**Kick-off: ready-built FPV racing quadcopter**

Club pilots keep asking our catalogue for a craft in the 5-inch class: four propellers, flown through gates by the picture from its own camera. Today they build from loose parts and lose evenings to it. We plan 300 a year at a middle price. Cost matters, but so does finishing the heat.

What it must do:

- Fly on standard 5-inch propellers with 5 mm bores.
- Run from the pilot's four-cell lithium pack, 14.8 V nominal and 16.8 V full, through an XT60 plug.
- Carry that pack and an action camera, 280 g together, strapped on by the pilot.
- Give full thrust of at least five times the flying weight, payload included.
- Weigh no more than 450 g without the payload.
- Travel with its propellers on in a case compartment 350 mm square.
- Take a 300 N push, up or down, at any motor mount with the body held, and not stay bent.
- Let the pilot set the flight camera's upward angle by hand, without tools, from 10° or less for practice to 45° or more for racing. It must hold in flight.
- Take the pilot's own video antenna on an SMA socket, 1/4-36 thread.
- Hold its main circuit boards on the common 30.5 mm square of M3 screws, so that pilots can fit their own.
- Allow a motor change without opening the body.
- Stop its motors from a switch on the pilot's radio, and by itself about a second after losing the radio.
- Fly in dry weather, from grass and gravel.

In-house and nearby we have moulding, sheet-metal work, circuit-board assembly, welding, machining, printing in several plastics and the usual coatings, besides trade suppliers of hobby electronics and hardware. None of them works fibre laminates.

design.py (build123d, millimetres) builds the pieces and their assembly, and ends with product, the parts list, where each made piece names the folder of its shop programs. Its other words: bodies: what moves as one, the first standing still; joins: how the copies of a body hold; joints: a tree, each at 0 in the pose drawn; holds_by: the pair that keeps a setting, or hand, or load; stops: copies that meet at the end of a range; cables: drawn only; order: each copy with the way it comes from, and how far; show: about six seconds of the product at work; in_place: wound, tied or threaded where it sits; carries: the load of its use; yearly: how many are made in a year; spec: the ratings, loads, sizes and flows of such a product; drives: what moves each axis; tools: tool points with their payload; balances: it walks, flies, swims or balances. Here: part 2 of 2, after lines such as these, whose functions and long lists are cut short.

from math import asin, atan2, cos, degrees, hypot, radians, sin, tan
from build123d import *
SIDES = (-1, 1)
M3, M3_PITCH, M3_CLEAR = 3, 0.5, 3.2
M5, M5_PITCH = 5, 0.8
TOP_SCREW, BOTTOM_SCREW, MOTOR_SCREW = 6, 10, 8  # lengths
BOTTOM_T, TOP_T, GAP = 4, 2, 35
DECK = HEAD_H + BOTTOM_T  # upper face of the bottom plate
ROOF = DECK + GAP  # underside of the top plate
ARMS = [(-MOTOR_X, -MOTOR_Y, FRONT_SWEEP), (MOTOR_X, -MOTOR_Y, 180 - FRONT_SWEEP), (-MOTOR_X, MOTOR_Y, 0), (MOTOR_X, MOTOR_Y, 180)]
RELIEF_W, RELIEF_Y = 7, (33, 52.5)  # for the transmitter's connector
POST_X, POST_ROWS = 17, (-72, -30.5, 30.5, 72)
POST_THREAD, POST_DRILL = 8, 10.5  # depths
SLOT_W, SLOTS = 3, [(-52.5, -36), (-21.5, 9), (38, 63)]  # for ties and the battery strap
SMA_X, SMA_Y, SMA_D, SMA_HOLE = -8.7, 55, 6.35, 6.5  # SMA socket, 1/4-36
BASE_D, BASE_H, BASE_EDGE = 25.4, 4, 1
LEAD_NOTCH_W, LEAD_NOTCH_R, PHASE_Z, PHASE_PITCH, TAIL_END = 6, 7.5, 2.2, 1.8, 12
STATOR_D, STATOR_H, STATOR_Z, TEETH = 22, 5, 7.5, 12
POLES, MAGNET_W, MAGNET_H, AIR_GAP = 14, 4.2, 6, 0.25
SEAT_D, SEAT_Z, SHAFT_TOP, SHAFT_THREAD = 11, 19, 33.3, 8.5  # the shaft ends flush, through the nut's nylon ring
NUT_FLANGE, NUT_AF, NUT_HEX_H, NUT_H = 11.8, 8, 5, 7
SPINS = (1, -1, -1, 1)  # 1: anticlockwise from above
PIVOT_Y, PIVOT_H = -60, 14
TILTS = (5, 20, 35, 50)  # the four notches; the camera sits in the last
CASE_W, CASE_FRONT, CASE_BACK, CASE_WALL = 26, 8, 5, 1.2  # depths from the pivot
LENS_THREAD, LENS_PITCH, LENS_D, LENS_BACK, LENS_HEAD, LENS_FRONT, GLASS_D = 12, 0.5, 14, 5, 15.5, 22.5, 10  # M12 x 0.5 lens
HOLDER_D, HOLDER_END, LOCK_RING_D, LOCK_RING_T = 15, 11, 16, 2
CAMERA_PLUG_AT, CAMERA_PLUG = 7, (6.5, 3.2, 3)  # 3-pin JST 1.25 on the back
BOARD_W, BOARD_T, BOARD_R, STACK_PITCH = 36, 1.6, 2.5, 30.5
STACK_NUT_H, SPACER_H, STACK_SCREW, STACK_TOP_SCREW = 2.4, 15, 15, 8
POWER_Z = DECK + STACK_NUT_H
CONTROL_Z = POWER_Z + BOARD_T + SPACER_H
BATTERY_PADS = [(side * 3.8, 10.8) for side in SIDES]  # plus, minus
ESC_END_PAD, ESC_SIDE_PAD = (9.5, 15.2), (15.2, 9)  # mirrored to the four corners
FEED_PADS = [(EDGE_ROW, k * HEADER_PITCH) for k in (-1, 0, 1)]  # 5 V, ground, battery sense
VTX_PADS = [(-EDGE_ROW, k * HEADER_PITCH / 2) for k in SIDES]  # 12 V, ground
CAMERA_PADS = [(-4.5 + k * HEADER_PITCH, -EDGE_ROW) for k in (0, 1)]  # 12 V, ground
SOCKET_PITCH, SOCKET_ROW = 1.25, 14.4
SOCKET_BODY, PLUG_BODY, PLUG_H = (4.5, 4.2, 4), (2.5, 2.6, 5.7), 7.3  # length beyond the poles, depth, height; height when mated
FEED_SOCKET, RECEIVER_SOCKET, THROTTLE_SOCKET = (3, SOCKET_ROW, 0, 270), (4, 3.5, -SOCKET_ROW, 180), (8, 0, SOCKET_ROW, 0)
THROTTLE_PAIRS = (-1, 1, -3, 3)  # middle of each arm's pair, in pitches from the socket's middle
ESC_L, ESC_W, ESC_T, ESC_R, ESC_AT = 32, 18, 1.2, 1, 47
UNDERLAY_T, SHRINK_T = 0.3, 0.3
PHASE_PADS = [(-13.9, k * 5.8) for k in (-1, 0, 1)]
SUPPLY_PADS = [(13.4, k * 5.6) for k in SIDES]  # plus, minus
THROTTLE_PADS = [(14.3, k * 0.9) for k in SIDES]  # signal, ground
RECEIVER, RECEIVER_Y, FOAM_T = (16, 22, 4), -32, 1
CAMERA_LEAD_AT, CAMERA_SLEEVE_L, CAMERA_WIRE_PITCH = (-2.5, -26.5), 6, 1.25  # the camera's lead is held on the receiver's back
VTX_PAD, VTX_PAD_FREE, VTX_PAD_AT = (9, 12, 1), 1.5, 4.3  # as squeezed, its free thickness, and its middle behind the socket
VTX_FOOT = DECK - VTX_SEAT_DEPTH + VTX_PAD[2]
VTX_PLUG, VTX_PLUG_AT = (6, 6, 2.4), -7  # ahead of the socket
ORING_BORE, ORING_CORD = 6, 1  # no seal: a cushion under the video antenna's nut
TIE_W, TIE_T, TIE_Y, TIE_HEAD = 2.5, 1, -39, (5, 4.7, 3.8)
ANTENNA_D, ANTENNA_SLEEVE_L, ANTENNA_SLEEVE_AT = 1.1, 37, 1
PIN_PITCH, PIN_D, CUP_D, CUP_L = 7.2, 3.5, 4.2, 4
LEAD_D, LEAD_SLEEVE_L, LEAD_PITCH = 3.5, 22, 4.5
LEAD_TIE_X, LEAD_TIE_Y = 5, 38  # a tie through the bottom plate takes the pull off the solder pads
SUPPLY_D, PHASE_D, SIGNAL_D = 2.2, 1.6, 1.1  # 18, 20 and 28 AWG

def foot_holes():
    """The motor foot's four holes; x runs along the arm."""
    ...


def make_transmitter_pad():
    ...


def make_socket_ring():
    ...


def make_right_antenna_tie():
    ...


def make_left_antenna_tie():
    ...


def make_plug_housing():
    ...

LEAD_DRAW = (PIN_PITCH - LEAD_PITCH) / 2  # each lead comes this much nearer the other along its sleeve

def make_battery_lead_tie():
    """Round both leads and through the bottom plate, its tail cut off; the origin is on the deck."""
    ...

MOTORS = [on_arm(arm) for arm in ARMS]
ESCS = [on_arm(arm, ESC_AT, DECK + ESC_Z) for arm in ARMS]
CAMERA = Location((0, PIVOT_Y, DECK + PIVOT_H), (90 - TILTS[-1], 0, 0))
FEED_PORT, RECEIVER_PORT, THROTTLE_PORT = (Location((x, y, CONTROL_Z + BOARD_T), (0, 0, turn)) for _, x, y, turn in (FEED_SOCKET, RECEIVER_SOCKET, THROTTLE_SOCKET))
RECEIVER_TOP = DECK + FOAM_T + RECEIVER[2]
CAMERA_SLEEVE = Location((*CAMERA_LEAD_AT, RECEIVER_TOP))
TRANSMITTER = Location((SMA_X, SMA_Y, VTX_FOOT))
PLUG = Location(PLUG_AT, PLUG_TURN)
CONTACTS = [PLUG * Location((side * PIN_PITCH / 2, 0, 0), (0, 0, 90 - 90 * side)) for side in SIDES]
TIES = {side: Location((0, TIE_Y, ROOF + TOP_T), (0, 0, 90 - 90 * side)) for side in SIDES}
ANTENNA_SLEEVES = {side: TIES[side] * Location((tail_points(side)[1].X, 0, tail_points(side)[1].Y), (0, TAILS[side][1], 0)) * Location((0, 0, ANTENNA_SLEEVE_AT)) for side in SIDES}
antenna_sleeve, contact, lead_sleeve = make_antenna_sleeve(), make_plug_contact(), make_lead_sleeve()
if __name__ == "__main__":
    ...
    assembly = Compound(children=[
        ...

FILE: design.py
        TRANSMITTER * Location((0, VTX_PAD_AT, 0)) * make_transmitter_pad(),  # Transmitter pad-1
        Location((SMA_X, SMA_Y, ROOF + TOP_T + ORING_CORD / 2)) * make_socket_ring(),  # Socket ring-1
        TIES[-1] * make_right_antenna_tie(),  # Right antenna tie-1
        TIES[1] * make_left_antenna_tie(),  # Left antenna tie-1
        *[ANTENNA_SLEEVES[side] * antenna_sleeve for side in SIDES],  # Antenna sleeve
        Location((LEAD_TIE_X, LEAD_TIE_Y, DECK)) * make_battery_lead_tie(),  # Battery lead tie-1
        PLUG * make_plug_housing(),  # Battery plug-1
        *[place * contact for place in CONTACTS],  # Plug contact
        *[place * lead_sleeve for place in CONTACTS],  # Lead sleeve
    ])


# ======== Wiring
def at(place, x, y, z):
    return (place * Location((x, y, z))).position


def laid(points, radius):
    """A wire's way from corner to corner, bent at that radius (or one for each corner): points with their directions."""
    points = [Vector(p) for p in points]
    ways = [(b - a).normalized() for a, b in zip(points, points[1:])]
    way = [(points[0], ways[0])]
    for corner, before, after, bend in zip(points[1:], ways, ways[1:], radius if isinstance(radius, tuple) else [radius] * len(ways)):
        reach = bend * (after - before).length / (after + before).length
        way += [(corner - before * reach, before), (corner + after * reach, after)]
    return way + [(points[-1], ways[-1])]


def twisted(points, radius, start, end):
    """Two wires twisted round a laid way; start and end are the steps from its ends to the first wire's pads."""
    way = laid(points, radius)
    path = Wire([Edge.make_tangent_arc(a, heading, b) if (heading - after).length > 1e-6 else Edge.make_line(a, b) for (a, heading), (b, after) in zip(way, way[1:])])
    count = round(path.length / 3)
    middles = [(path @ (k / count), path % (k / count)) for k in range(count + 1)]
    across = [start.normalized()]
    for _, heading in middles[1:]:
        across.append((across[-1] - heading * across[-1].dot(heading)).normalized())
    twist = end.get_signed_angle(across[-1], -middles[-1][1]) + 360 * round(path.length / 22)
    wires = []
    for side in (1, -1):
        line = []
        for k, ((middle, heading), spoke) in enumerate(zip(middles, across)):
            share = min(max((k - 1) / (count - 2), 0), 1)
            spread = max(SIGNAL_D * 0.55, start.length * (1 - k / 8), end.length * (1 - (count - k) / 5))
            line.append(middle + spoke.rotate(Axis((0, 0, 0), heading), twist * share) * spread * side)
        headings = [middles[0][1], *[(c - a).normalized() for a, c in zip(line, line[2:])], middles[-1][1]]
        wires.append(list(zip(line, headings)))
    return wires


def cable(d, colour, way, first="frame"):
    """The way's first point lies on the body named first, the others on the frame."""
    return {"d": d, "finish": f"{colour} plastic", "through": [[first if k == 0 else "frame", [round(v, 2) for v in p], [round(v, 3) for v in heading]] for k, (p, heading) in enumerate(way)]}


def arm_wiring(k):
    """Phases, supply and throttle pair of one arm's speed controller."""
    motor, esc, (x, y, _) = MOTORS[k], ESCS[k], ARMS[k]
    side, rear = (1 if x > 0 else -1), y > 0
    wires = []
    for n, (px, py) in zip((-1, 0, 1), PHASE_PADS):
        over = ESC_T + PHASE_D / 2
        points = [at(motor, TAIL_END, n * PHASE_PITCH, PHASE_Z), at(motor, 19, n * PHASE_PITCH, PHASE_Z), at(esc, px - 4, py, over), at(esc, px, py, over)]
        wires.append(cable(PHASE_D, "black", laid(points, 6 * PHASE_D)))
    level = POWER_Z + BOARD_T + SUPPLY_D / 2
    end_pad, side_pad = (Vector(side * px, py if rear else -py, level) for px, py in (ESC_END_PAD, ESC_SIDE_PAD))
    for colour, (px, py) in zip(("red", "black"), SUPPLY_PADS):
        start, lead = (at(esc, px + reach, py, ESC_T + SUPPLY_D / 2) for reach in (0, 9.5 if rear else 6))
        outermost = abs(start.Y) > abs(at(esc, px, 0, 0).Y)
        if rear:
            points = [start, lead + Vector(side * -0.5, 0, 0), (side * 20.5, 46, level - 2), (side * ESC_END_PAD[0], 33, level), end_pad] if outermost else [start, lead + Vector(side * 2, 0, 0), (side * 22.5, 17, level), side_pad]
        else:
            points = [start, lead, (side * ESC_END_PAD[0] + side * 0.8, -35.5, level), end_pad] if outermost else [start, lead, (side * 26, -ESC_SIDE_PAD[1] - 3, level), side_pad]
        wires.append(cable(SUPPLY_D, colour, laid(points, 3.2 * SUPPLY_D)))
    (px, py), pin = THROTTLE_PADS[0], at(THROTTLE_PORT, THROTTLE_PAIRS[k] * SOCKET_PITCH, 0, PLUG_H)
    start, lead = (at(esc, px + reach, 0, ESC_T + SIGNAL_D / 2) for reach in (0, 6))
    top, above = CONTROL_Z + BOARD_T, pin + Vector(0, 0, 5)
    if rear:
        points = [start, lead, (side * 19, 46, top - 9), (side * 9, 35, top - 2), above + Vector(0, 9, 0), above, pin]
    else:
        points = [start, lead, (side * 18, -23.5, top - 12), (side * 10.5, -22.5, top + 4.5), (side * 10, -10, top + 4.5), (side * 3, -1, top + 6), above - Vector(0, 8, 0), above, pin]  # clear of the USB socket
    pair = twisted(points, 4.6, at(esc, px, py, 0) - at(esc, px, 0, 0), Vector(-SOCKET_PITCH / 2, 0, 0))
    return wires + [cable(SIGNAL_D, colour, way) for colour, way in zip(("white", "black"), pair)]


def body_wiring():
    """Battery lead, board links, video and antennas."""
    deck, bend = POWER_Z + BOARD_T, 3.3 * SIGNAL_D
    wires = []
    for side, colour, (x, y), contact in zip(SIDES, ("red", "black"), BATTERY_PADS, CONTACTS):
        level, tied = deck + LEAD_D / 2, (LEAD_TIE_X + side * LEAD_D / 2, LEAD_TIE_Y - 4.5, DECK + LEAD_D / 2)
        neck, mouth, cup = at(contact, -LEAD_DRAW, 0, -LEAD_SLEEVE_L), at(contact, 0, 0, -CUP_L - 0.5), at(contact, 0, 0, -1)
        foot = (tied[0], neck.Y - 1, tied[2])
        wires.append(cable(LEAD_D, colour, laid([(x, y, level), (x, BOARD_W / 2 + 2.5, level), tied, foot, (neck.X - 0.3, neck.Y, ROOF), neck + (neck - mouth) * 0.1, mouth, cup], 3.4 * LEAD_D)))
    rise = Vector(0, 0, bend + 0.1)
    for k, colour, (x, y) in zip((1, 0, -1), ("red", "black", "orange"), FEED_PADS):  # round the flight controller's edge
        pin, out = at(FEED_PORT, k * SOCKET_PITCH, 0, PLUG_H), Vector(2 * bend + 0.1, 0, 0)
        wires.append(cable(SIGNAL_D, colour, laid([(x, y, deck), (x, y, deck + 3), (pin.X + out.X, pin.Y, deck + 11), pin + rise + out, pin + rise, pin], bend)))
    receiver_rear = RECEIVER_Y + RECEIVER[1] / 2 - 1.5
    for k, colour in enumerate(("white", "red", "black", "green")):
        pin = at(RECEIVER_PORT, (k - 1.5) * SOCKET_PITCH, 0, PLUG_H)
        wires.append(cable(SIGNAL_D, colour, laid([(pin.X, receiver_rear, RECEIVER_TOP), (pin.X, receiver_rear, (pin + rise).Z), pin + rise, pin], bend)))
    level, flat = deck + 7.5, deck + SIGNAL_D / 2
    plug_y, plug_z = SMA_Y + VTX_PLUG_AT - VTX_PLUG[1] / 2, VTX_FOOT - VTX_PLUG[2] / 2
    into = lambda x: [(x, RELIEF_Y[0] + 2, level), (x, RELIEF_Y[0] + 7, plug_z), (x, plug_y, plug_z)]
    onward = [[(x, y - 1.5, flat), (x, y, flat)] for x, y in CAMERA_PADS] + [[(0, -15, level), (0, 6, level), (SMA_X + 1.5, 22, level), *into(SMA_X + 1.5)]]  # the video wire passes between the capacitors
    for k, colour, rest in zip((-1, 0, 1), ("red", "black", "yellow"), onward):
        pin, behind = (at(CAMERA, k * CAMERA_WIRE_PITCH, CAMERA_PLUG_AT, -CASE_BACK - CAMERA_PLUG[2] - out) for out in (0, 7.5))
        mouth, heel = (at(CAMERA_SLEEVE, k * CAMERA_WIRE_PITCH, y, SHRINK_T + CAMERA_WIRE_PITCH / 2) for y in (-CAMERA_SLEEVE_L / 2 - 3.5, CAMERA_SLEEVE_L / 2 + 2))
        slack = [(x, mouth.Y - back, mouth.Z + 14) for x, back in ((pin.X, 8.2), (mouth.X, 1))]  # a hump that pays out as the camera tips forward
        wires.append(cable(SIGNAL_D, colour, laid([pin, behind, *slack, mouth, heel, *rest], bend), "camera"))
    for colour, (x, y), pin in zip(("red", "black"), VTX_PADS, (0, -1.5)):
        wires.append(cable(SIGNAL_D, colour, laid([(x, y, deck), (x, y, level), (SMA_X + pin, y + 9, level), *into(SMA_X + pin)], bend)))
    for side, sag in zip(SIDES, ((35.5, 72), (41, 69.5))):
        beside = (TIE_T + ANTENNA_D) / 2
        mouth, tip = (at(ANTENNA_SLEEVES[side], beside, 0, z) for z in (-2.5, ANTENNA_SLEEVE_L))
        slot = Vector(side * POST_X, SLOTS[0][0] + 4, ROOF + TOP_T / 2)
        lean = Vector(side * 1.2, 0, 3.5)
        root = Vector(side * 5, RECEIVER_Y - 6, RECEIVER_TOP)
        wires.append(cable(ANTENNA_D, "black", laid([root, root + Vector(0, 0, 8), slot - lean * 2, slot + lean * 0.8, (side * sag[0], -44, sag[1]), mouth, tip], (8, 8, 8, 80, 12))))
    return wires


# ======== Product
def copies(name, count, first=1):
    return [f"{name}-{k}" for k in range(first, first + count)]


def thread(d, pitch, start, end, male=False):
    return {"male": male, "d": d, "pitch": pitch, "from": list(start), "to": list(end)}


ROTOR_NAMES = ("front right rotor", "front left rotor", "rear right rotor", "rear left rotor")
PROPELLERS = ("Propeller CCW-1", "Propeller CW-1", "Propeller CW-2", "Propeller CCW-2")
TAPES = ("Front tape-1", "Front tape-2", "Rear right tape-1", "Rear left tape-1")
TIE_NAMES = ("Right antenna tie-1", "Left antenna tie-1")
CAMERA_COPIES = [f"Camera {part}-1" for part in ("case", "sensor board", "lens", "glass", "lock ring", "plug")]
LEADS = ("Feed", "Receiver", "Throttle")
FOUR = range(1, 5)


def motor_fixed(n):
    return [f"Motor {part}-{n}" for part in ("base", "stator", "windings")] + copies("Motor bearing outer ring", 2, 2 * n - 1)


def motor_turning(n):
    return [f"Motor {part}-{n}" for part in ("bell", "shaft", "flux ring", "shim", "clip")] + copies("Motor bearing inner ring", 2, 2 * n - 1) + copies("Motor magnet", POLES, POLES * (n - 1) + 1)


def unit(name):
    return lambda material, finish, grams, **more: {"bought": name, "material": material, "finish": finish, "grams": grams, **more}


motor_part = unit("brushless outrunner motor 2205, 2300 KV, 16.8 V 27 A, shaft 5")
camera_part = unit("FPV camera 26 x 26 with pivot nubs and index pips, CCD, M12 lens, 12 V 1 W")
transmitter_part = unit("video transmitter 5.8 GHz 200 mW, 12 V 2.4 W, SMA socket")
plug_part = unit("XT60 battery plug, male, 60 A, 180 A peak")
vinyl_tape = unit("vinyl insulating tape 19 mm, self-adhesive")
cable_tie = unit("cable tie 2.5 x 140, nylon, 80 N")
ABOVE, BELOW = {"from": [0, 0, 1]}, {"from": [0, 0, -1]}

product = {
    "name": "FPV racing quadcopter, 5 inch",
    "yearly": 300,
    "pieces": {
        "Bottom plate": {"folder": "bottom_plate", "material": "aluminium 7075-T6", "finish": "black anodised"},
        "Top plate": {"folder": "top_plate", "material": "aluminium 7075-T6", "finish": "black anodised"},
        "Standoff": {"folder": "standoff", "material": "aluminium 6061-T6", "finish": "black anodised",
                     "threads": [thread(M3, M3_PITCH, (0, 0, 0), (0, 0, POST_THREAD)), thread(M3, M3_PITCH, (0, 0, GAP), (0, 0, GAP - POST_THREAD))]},
        "Camera housing": {"folder": "camera_housing", "material": "PA12", "finish": "#0596e0 plastic"},
        "Power board": {"folder": "power_board", "material": "FR4", "finish": "black plastic"},
        "Flight controller": {"folder": "flight_controller", "material": "FR4", "finish": "black plastic"},
        "Speed controller": {"folder": "speed_controller", "material": "FR4", "finish": "red plastic"},
        "Top screw": {"bought": f"ISO7380 M3x{TOP_SCREW}", "finish": "stainless steel"},
        "Bottom screw": {"bought": f"ISO7380 M3x{BOTTOM_SCREW}", "finish": "stainless steel"},
        "Motor screw": {"bought": f"ISO7380 M3x{MOTOR_SCREW}", "finish": "blackened steel"},
        "Stack screw": unit(f"nylon button head screw M3 x {STACK_SCREW}")("PA6", "white plastic", 0.15, threads=[thread(M3, M3_PITCH, (0, 0, 0), (0, 0, -STACK_SCREW), True)]),
        "Stack top screw": unit(f"nylon button head screw M3 x {STACK_TOP_SCREW}")("PA6", "white plastic", 0.09, threads=[thread(M3, M3_PITCH, (0, 0, 0), (0, 0, -STACK_TOP_SCREW), True)]),
        "Stack nut": unit("nylon hexagon nut M3")("PA6", "white plastic", 0.05, threads=[thread(M3, M3_PITCH, (0, 0, 0), (0, 0, STACK_NUT_H))]),
        "Stack spacer": unit(f"nylon hexagon standoff M3 x {SPACER_H}, female-female")("PA6", "white plastic", 0.33, threads=[thread(M3, M3_PITCH, (0, 0, 0), (0, 0, SPACER_H))]),
        "Propeller CCW": unit("propeller 5 x 4 x 3, bore 5, anticlockwise")("PA6-GF30", "#6ef070 plastic", 4),
        "Propeller CW": unit("propeller 5 x 4 x 3, bore 5, clockwise")("PA6-GF30", "#6ef070 plastic", 4),
        "Propeller nut": unit("flanged nylon-insert lock nut M5, DIN 6926")("steel", "chrome", 2, threads=[thread(M5, M5_PITCH, (0, 0, 0), (0, 0, NUT_H - 0.5))]),
        "Motor base": motor_part("aluminium 7075", "black anodised", 3.4, threads=[thread(M3, M3_PITCH, (x, y, 0), (x, y, BASE_H)) for x, y in foot_holes()]),
        "Motor stator": motor_part("electrical steel", "grey steel", 5.4),
        "Motor windings": motor_part("copper", "copper", 3.8),
        "Motor bearing outer ring": motor_part("bearing steel", "steel", 0.6),
        "Motor bearing inner ring": motor_part("bearing steel", "steel", 0.25),
        "Motor shaft": motor_part("steel", "steel", 3.4, threads=[thread(M5, M5_PITCH, (0, 0, SHAFT_TOP), (0, 0, SHAFT_TOP - SHAFT_THREAD), True)]),
        "Motor bell": motor_part("aluminium 7075", "black anodised", 2.2),
        "Motor flux ring": motor_part("steel", "black paint", 4.8),
        "Motor magnet": motor_part("neodymium", "nickel", 0.25),
        "Motor shim": motor_part("brass", "brass", 0.02),
        "Motor clip": motor_part("spring steel", "blackened steel", 0.12),
        "Camera case": camera_part("ABS", "black plastic", 3.5, threads=[thread(LENS_THREAD, LENS_PITCH, (0, 0, HOLDER_END), (0, 0, CASE_FRONT - CASE_WALL))]),
        "Camera sensor board": camera_part("FR4", "green plastic", 4),
        "Camera lens": camera_part("aluminium", "#222224 plastic", 3.5, threads=[thread(LENS_THREAD, LENS_PITCH, (0, 0, LENS_BACK), (0, 0, LENS_HEAD - 0.5), True)]),
        "Camera glass": camera_part("glass", "#242a52 plastic", 0.8),
        "Camera lock ring": camera_part("ABS", "black plastic", 0.3, threads=[thread(LENS_THREAD, LENS_PITCH, (0, 0, HOLDER_END), (0, 0, HOLDER_END + LOCK_RING_T))]),
        "Camera plug": camera_part("PA6", "white plastic", 0.2),
        "Video transmitter": transmitter_part("FR4", "#0c3f86 plastic", 11),
        "Transmitter socket": transmitter_part("brass", "gold", 2.5),  # its 1/4-36 thread takes the video antenna
        "Transmitter plug": transmitter_part("PA6", "white plastic", 0.3),
        "Transmitter pad": unit(f"double-sided foam tape {VTX_PAD_FREE} mm")("foam", "grey foam", 0.05),
        "Socket ring": {"bought": f"ORING {ORING_BORE}x{ORING_CORD}", "finish": "black rubber"},
        "Receiver": unit("radio receiver 2.4 GHz, SBUS and telemetry, two antennas, 5 V 0.5 W")("FR4", "black plastic", 3.5),
        "Receiver pad": unit("double-sided foam tape 1 mm")("foam", "grey foam", 0.1),
        **{f"{lead} {half}": unit(f"connector JST GH, {poles} poles, upright socket and latched plug, 1 A")("PA6", "black plastic", round(0.02 * poles, 2))
           for lead, (poles, *_) in zip(LEADS, (FEED_SOCKET, RECEIVER_SOCKET, THROTTLE_SOCKET)) for half in ("socket", "plug")},
        "ESC underlay": vinyl_tape("PVC", "black plastic", 0.2, flexible=True),
        "Front tape": vinyl_tape("PVC", "#17181b plastic", 1.3, flexible=True),
        "Rear right tape": vinyl_tape("PVC", "#17181b plastic", 1.3, flexible=True),
        "Rear left tape": vinyl_tape("PVC", "#17181b plastic", 1.3, flexible=True),
        "ESC sleeve": unit("heat-shrink sleeve 19 mm")("polyolefin", "black plastic", 0.3, flexible=True),
        "Antenna sleeve": unit("heat-shrink sleeve 4.8 mm")("polyolefin", "#2a2a2a plastic", 0.2, flexible=True),
        "Camera lead sleeve": unit("heat-shrink sleeve 4.8 mm")("polyolefin", "#2a2a2a plastic", 0.03, flexible=True),
        "Lead sleeve": unit("heat-shrink sleeve 6.4 mm")("polyolefin", "#f03c50 plastic", 0.1, flexible=True),
        "Right antenna tie": cable_tie("PA6", "black plastic", 0.45, flexible=True),
        "Left antenna tie": cable_tie("PA6", "black plastic", 0.45, flexible=True),
        "Battery lead tie": cable_tie("PA6", "black plastic", 0.15, flexible=True),
        "Battery plug": plug_part("PA6", "#fbc02d plastic", 1.4),
        "Plug contact": plug_part("brass", "gold", 1.2),
    },
    "bodies": {
        "frame": ["Bottom plate-1"],
        "camera": CAMERA_COPIES,
        **{name: [*motor_turning(n), PROPELLERS[n - 1], f"Propeller nut-{n}"] for n, name in zip(FOUR, ROTOR_NAMES)},
    },
    "joins": [
        *[join for n in FOUR for join in (
            [f"ESC underlay-{n}", "Bottom plate-1", "glue"],
            [f"Speed controller-{n}", f"ESC sleeve-{n}", "glue"],
            [f"ESC sleeve-{n}", TAPES[n - 1], "glue"],
            [TAPES[n - 1], "Bottom plate-1", "glue"],
        )],
        *[[f"Motor screw-{k}", f"Motor base-{(k + 3) // 4}", "glue"] for k in range(1, 17)],  # medium threadlocker
        ["Camera case-1", "Camera housing-1", "snap"],
        *[["Camera housing-1", post, "press"] for post in copies("Standoff", 2)],
        *[[f"{lead} socket-1", "Flight controller-1", "solder"] for lead in LEADS],
        ["Transmitter pad-1", "Bottom plate-1", "glue"],
        ["Video transmitter-1", "Transmitter pad-1", "glue"],
        ["Receiver pad-1", "Bottom plate-1", "glue"],
        ["Receiver-1", "Receiver pad-1", "glue"],
        ["Camera lead sleeve-1", "Receiver-1", "glue"],  # a spot of hot melt
        ["Socket ring-1", "Transmitter socket-1", "press"],  # stretched over the thread
        *[[tie, "Top plate-1", "tie"] for tie in TIE_NAMES],
        ["Battery lead tie-1", "Bottom plate-1", "tie"],
        *[[sleeve, tie, "crimp"] for sleeve, tie in zip(copies("Antenna sleeve", 2), TIE_NAMES)],  # shrunk on
        *[[f"Lead sleeve-{n}", f"Plug contact-{n}", "crimp"] for n in (1, 2)],  # shrunk on
    ],
    "joints": [
        *[{"name": name, "type": "hinge", "on": "frame", "moves": name, "at": [x, y, DECK + STATOR_Z], "axis": [0, 0, spin]} for name, (x, y, _), spin in zip(ROTOR_NAMES, ARMS, SPINS)],
        {"name": "camera tilt", "type": "hinge", "on": "frame", "moves": "camera", "at": [0, PIVOT_Y, DECK + PIVOT_H], "axis": [-1, 0, 0], "range": [TILTS[0] - TILTS[-1], 0],
         "holds_by": ["Camera housing-1", "Camera case-1"]},
    ],
    "stops": [{"joint": "camera tilt", "at": end, "between": ["Camera lens-1", "Camera housing-1"]} for end in (TILTS[0] - TILTS[-1], 0)],
    # 2300 KV gives 4.15 N mm an ampere: 20 A rated, and 27 A peak, to which the controller limits it. That gives about 23,500 rpm and 9.5 N at rest, 28,000 rpm in fast flight
    "drives": [{"joint": name, "by": [f"Motor stator-{n}", f"Motor bell-{n}"], "rated": 0.08, "peak": 0.11, "speed": 28000 * 6, "brake": False} for n, name in zip(FOUR, ROTOR_NAMES)],
    "tools": [{"on": "Top plate-1", "at": [0, 0, ROOF + TOP_T], "payload_kg": 0.28}],  # flight battery and action camera, strapped on by the pilot
    "carries": [{"on": ["Top plate-1"], "newtons": 17}],  # that payload at the 6 g of full thrust
    "balances": True,
    # Supply rails
    #   Battery, 14.8 V (16.8 V full), 110 A in bursts: the pilot's four-cell pack on the XT60 plug, 14 AWG to the power board's J1, with 660 uF and a surge clamp behind it.
    #     Racing craft have no main fuse, which would drop them from the air; the speed controllers and both converters limit their own current.
    #   5 V, 0.5 A: power board U1, by the feed plug to the flight controller's J1, which makes its own 3.3 V and passes 4.6 V to the receiver.
    #     Feed and USB each come in by a diode, so that USB powers the flight controller and the receiver alone.
    #   12 V, 0.3 A: power board U2, from J7 to the camera and from J8 to the video transmitter.
    # Motors: each has its own speed controller, which holds it to 27 A by a shunt and throttles back when hot; 18 AWG from the power board's J2 to J5, three 20 AWG phases.
    #   Throttle comes digitally by a twisted pair from the flight controller's J3. There are no brakes or encoders: commutation is by back-EMF.
    #   All four are wired alike; each controller's firmware sets the direction. Firmware is loaded at the test pads and by USB, and is no part of this design.
    # Sensors: gyro and accelerometer on the flight controller; the camera's video by the yellow wire.
    #   Battery voltage comes by the orange wire and goes on by the green one and the receiver to the alarm in the pilot's radio; J4 drives a buzzer, if the pilot fits one.
    # Stop: by the firmware, on the arming switch of the pilot's radio or a second without signal; pulling the plug cuts the supply. The propellers are unguarded.
    # The transmitter must not be powered until the pilot's video antenna is on its socket.
    "cables": [wire for k in range(4) for wire in arm_wiring(k)] + body_wiring(),
    "order": [
        {"put": ["Bottom plate-1"]},
        *[{"put": motor_fixed(n) + motor_turning(n), **ABOVE, "travel": 20} for n in FOUR],
        {"put": copies("Motor screw", 16), **BELOW, "travel": 15},
        {"put": copies("Stack screw", 4), **BELOW, "travel": 20},
        {"put": copies("Stack nut", 4), **ABOVE, "travel": 15},  # drawn tight now, before the board covers them
        {"put": ["Power board-1"], **ABOVE, "travel": 15},  # with all its wires and both battery leads, soldered on beforehand over a preheater
        {"put": copies("Stack spacer", 4), **ABOVE, "travel": 15},
        {"put": copies("ESC underlay", 4), **ABOVE, "travel": 10},
        *[step for n, esc in zip(FOUR, ESCS) for step in (
            {"group": f"sleeved controller {n}", "steps": [{"put": [f"Speed controller-{n}"]}, {"put": [f"ESC sleeve-{n}"], "from": list(at(esc, 1, 0, 0) - esc.position), "travel": 30}]},
            {"put": [f"@sleeved controller {n}"], **ABOVE, "travel": 15},
        )],
        {"put": ["Battery lead tie-1"], "in_place": "tied"},
        {"put": ["Receiver pad-1"], **ABOVE, "travel": 15},
        {"put": ["Receiver-1"], **ABOVE, "travel": 20},
        {"group": "flight controller", "steps": [{"put": ["Flight controller-1"]}, {"put": [f"{lead} socket-1" for lead in LEADS], **ABOVE, "travel": 10}]},
        {"put": ["@flight controller"], **ABOVE, "travel": 10},
        {"put": copies("Stack top screw", 4), **ABOVE, "travel": 15},
        {"put": [f"{lead} plug-1" for lead in LEADS], **ABOVE, "travel": 10},
        {"put": copies("Bottom screw", 8), **BELOW, "travel": 15},
        {"put": copies("Standoff", 8), **ABOVE, "travel": 15},
        {"group": "nose", "steps": [{"put": ["Camera housing-1"]}, {"put": CAMERA_COPIES, "from": list(at(CAMERA, 0, 0, -1) - CAMERA.position), "travel": 40}]},
        {"put": ["@nose"], **ABOVE, "travel": 40},
        {"put": ["Camera lead sleeve-1"], **ABOVE, "travel": 15},
        {"put": ["Transmitter pad-1"], **ABOVE, "travel": 40},
        {"put": ["Video transmitter-1", "Transmitter socket-1", "Transmitter plug-1"], **ABOVE, "travel": 40},
        {"put": ["Top plate-1"], **ABOVE, "travel": 15},
        {"put": copies("Top screw", 8), **ABOVE, "travel": 15},
        {"put": ["Socket ring-1"], **ABOVE, "travel": 10},
        {"group": "battery plug", "steps": [{"put": ["Battery plug-1", *copies("Plug contact", 2)]}, {"put": copies("Lead sleeve", 2), "from": list(at(PLUG, 0, 0, -1) - PLUG.position), "travel": 10}]},
        {"put": ["@battery plug"], **ABOVE, "travel": 20},  # soldered to the free ends of the leads, which stand up through the top plate's window
        {"put": list(TIE_NAMES), "in_place": "tied"},
        *[{"put": [f"Antenna sleeve-{n}"], "from": list(at(place, 0, 0, 1) - place.position), "travel": 55} for n, place in enumerate(ANTENNA_SLEEVES.values(), 1)],
        {"put": list(TAPES), "in_place": "wound"},
        {"put": list(PROPELLERS), **ABOVE, "travel": 20},
        {"put": copies("Propeller nut", 4), **ABOVE, "travel": 12},
    ],
    "show": [
        {"move": {"camera tilt": TILTS[0] - TILTS[-1]}, "seconds": 1},
        {"move": {"camera tilt": TILTS[2] - TILTS[-1]}, "seconds": 0.8},
        {"move": {name: 360 for name in ROTOR_NAMES}, "seconds": 1.2},
        {"move": {name: 2520 for name in ROTOR_NAMES}, "seconds": 3, "steady": True},
    ],
    "spec": {"grams": 370, "volts": 14.8,
             "loads": [{"on": f"Motor base-{n}", "newtons": 9.5, "way": [0, 0, 1], "at": [x, y, DECK]} for n, (x, y, _) in zip(FOUR, ARMS)]},  # full thrust
}
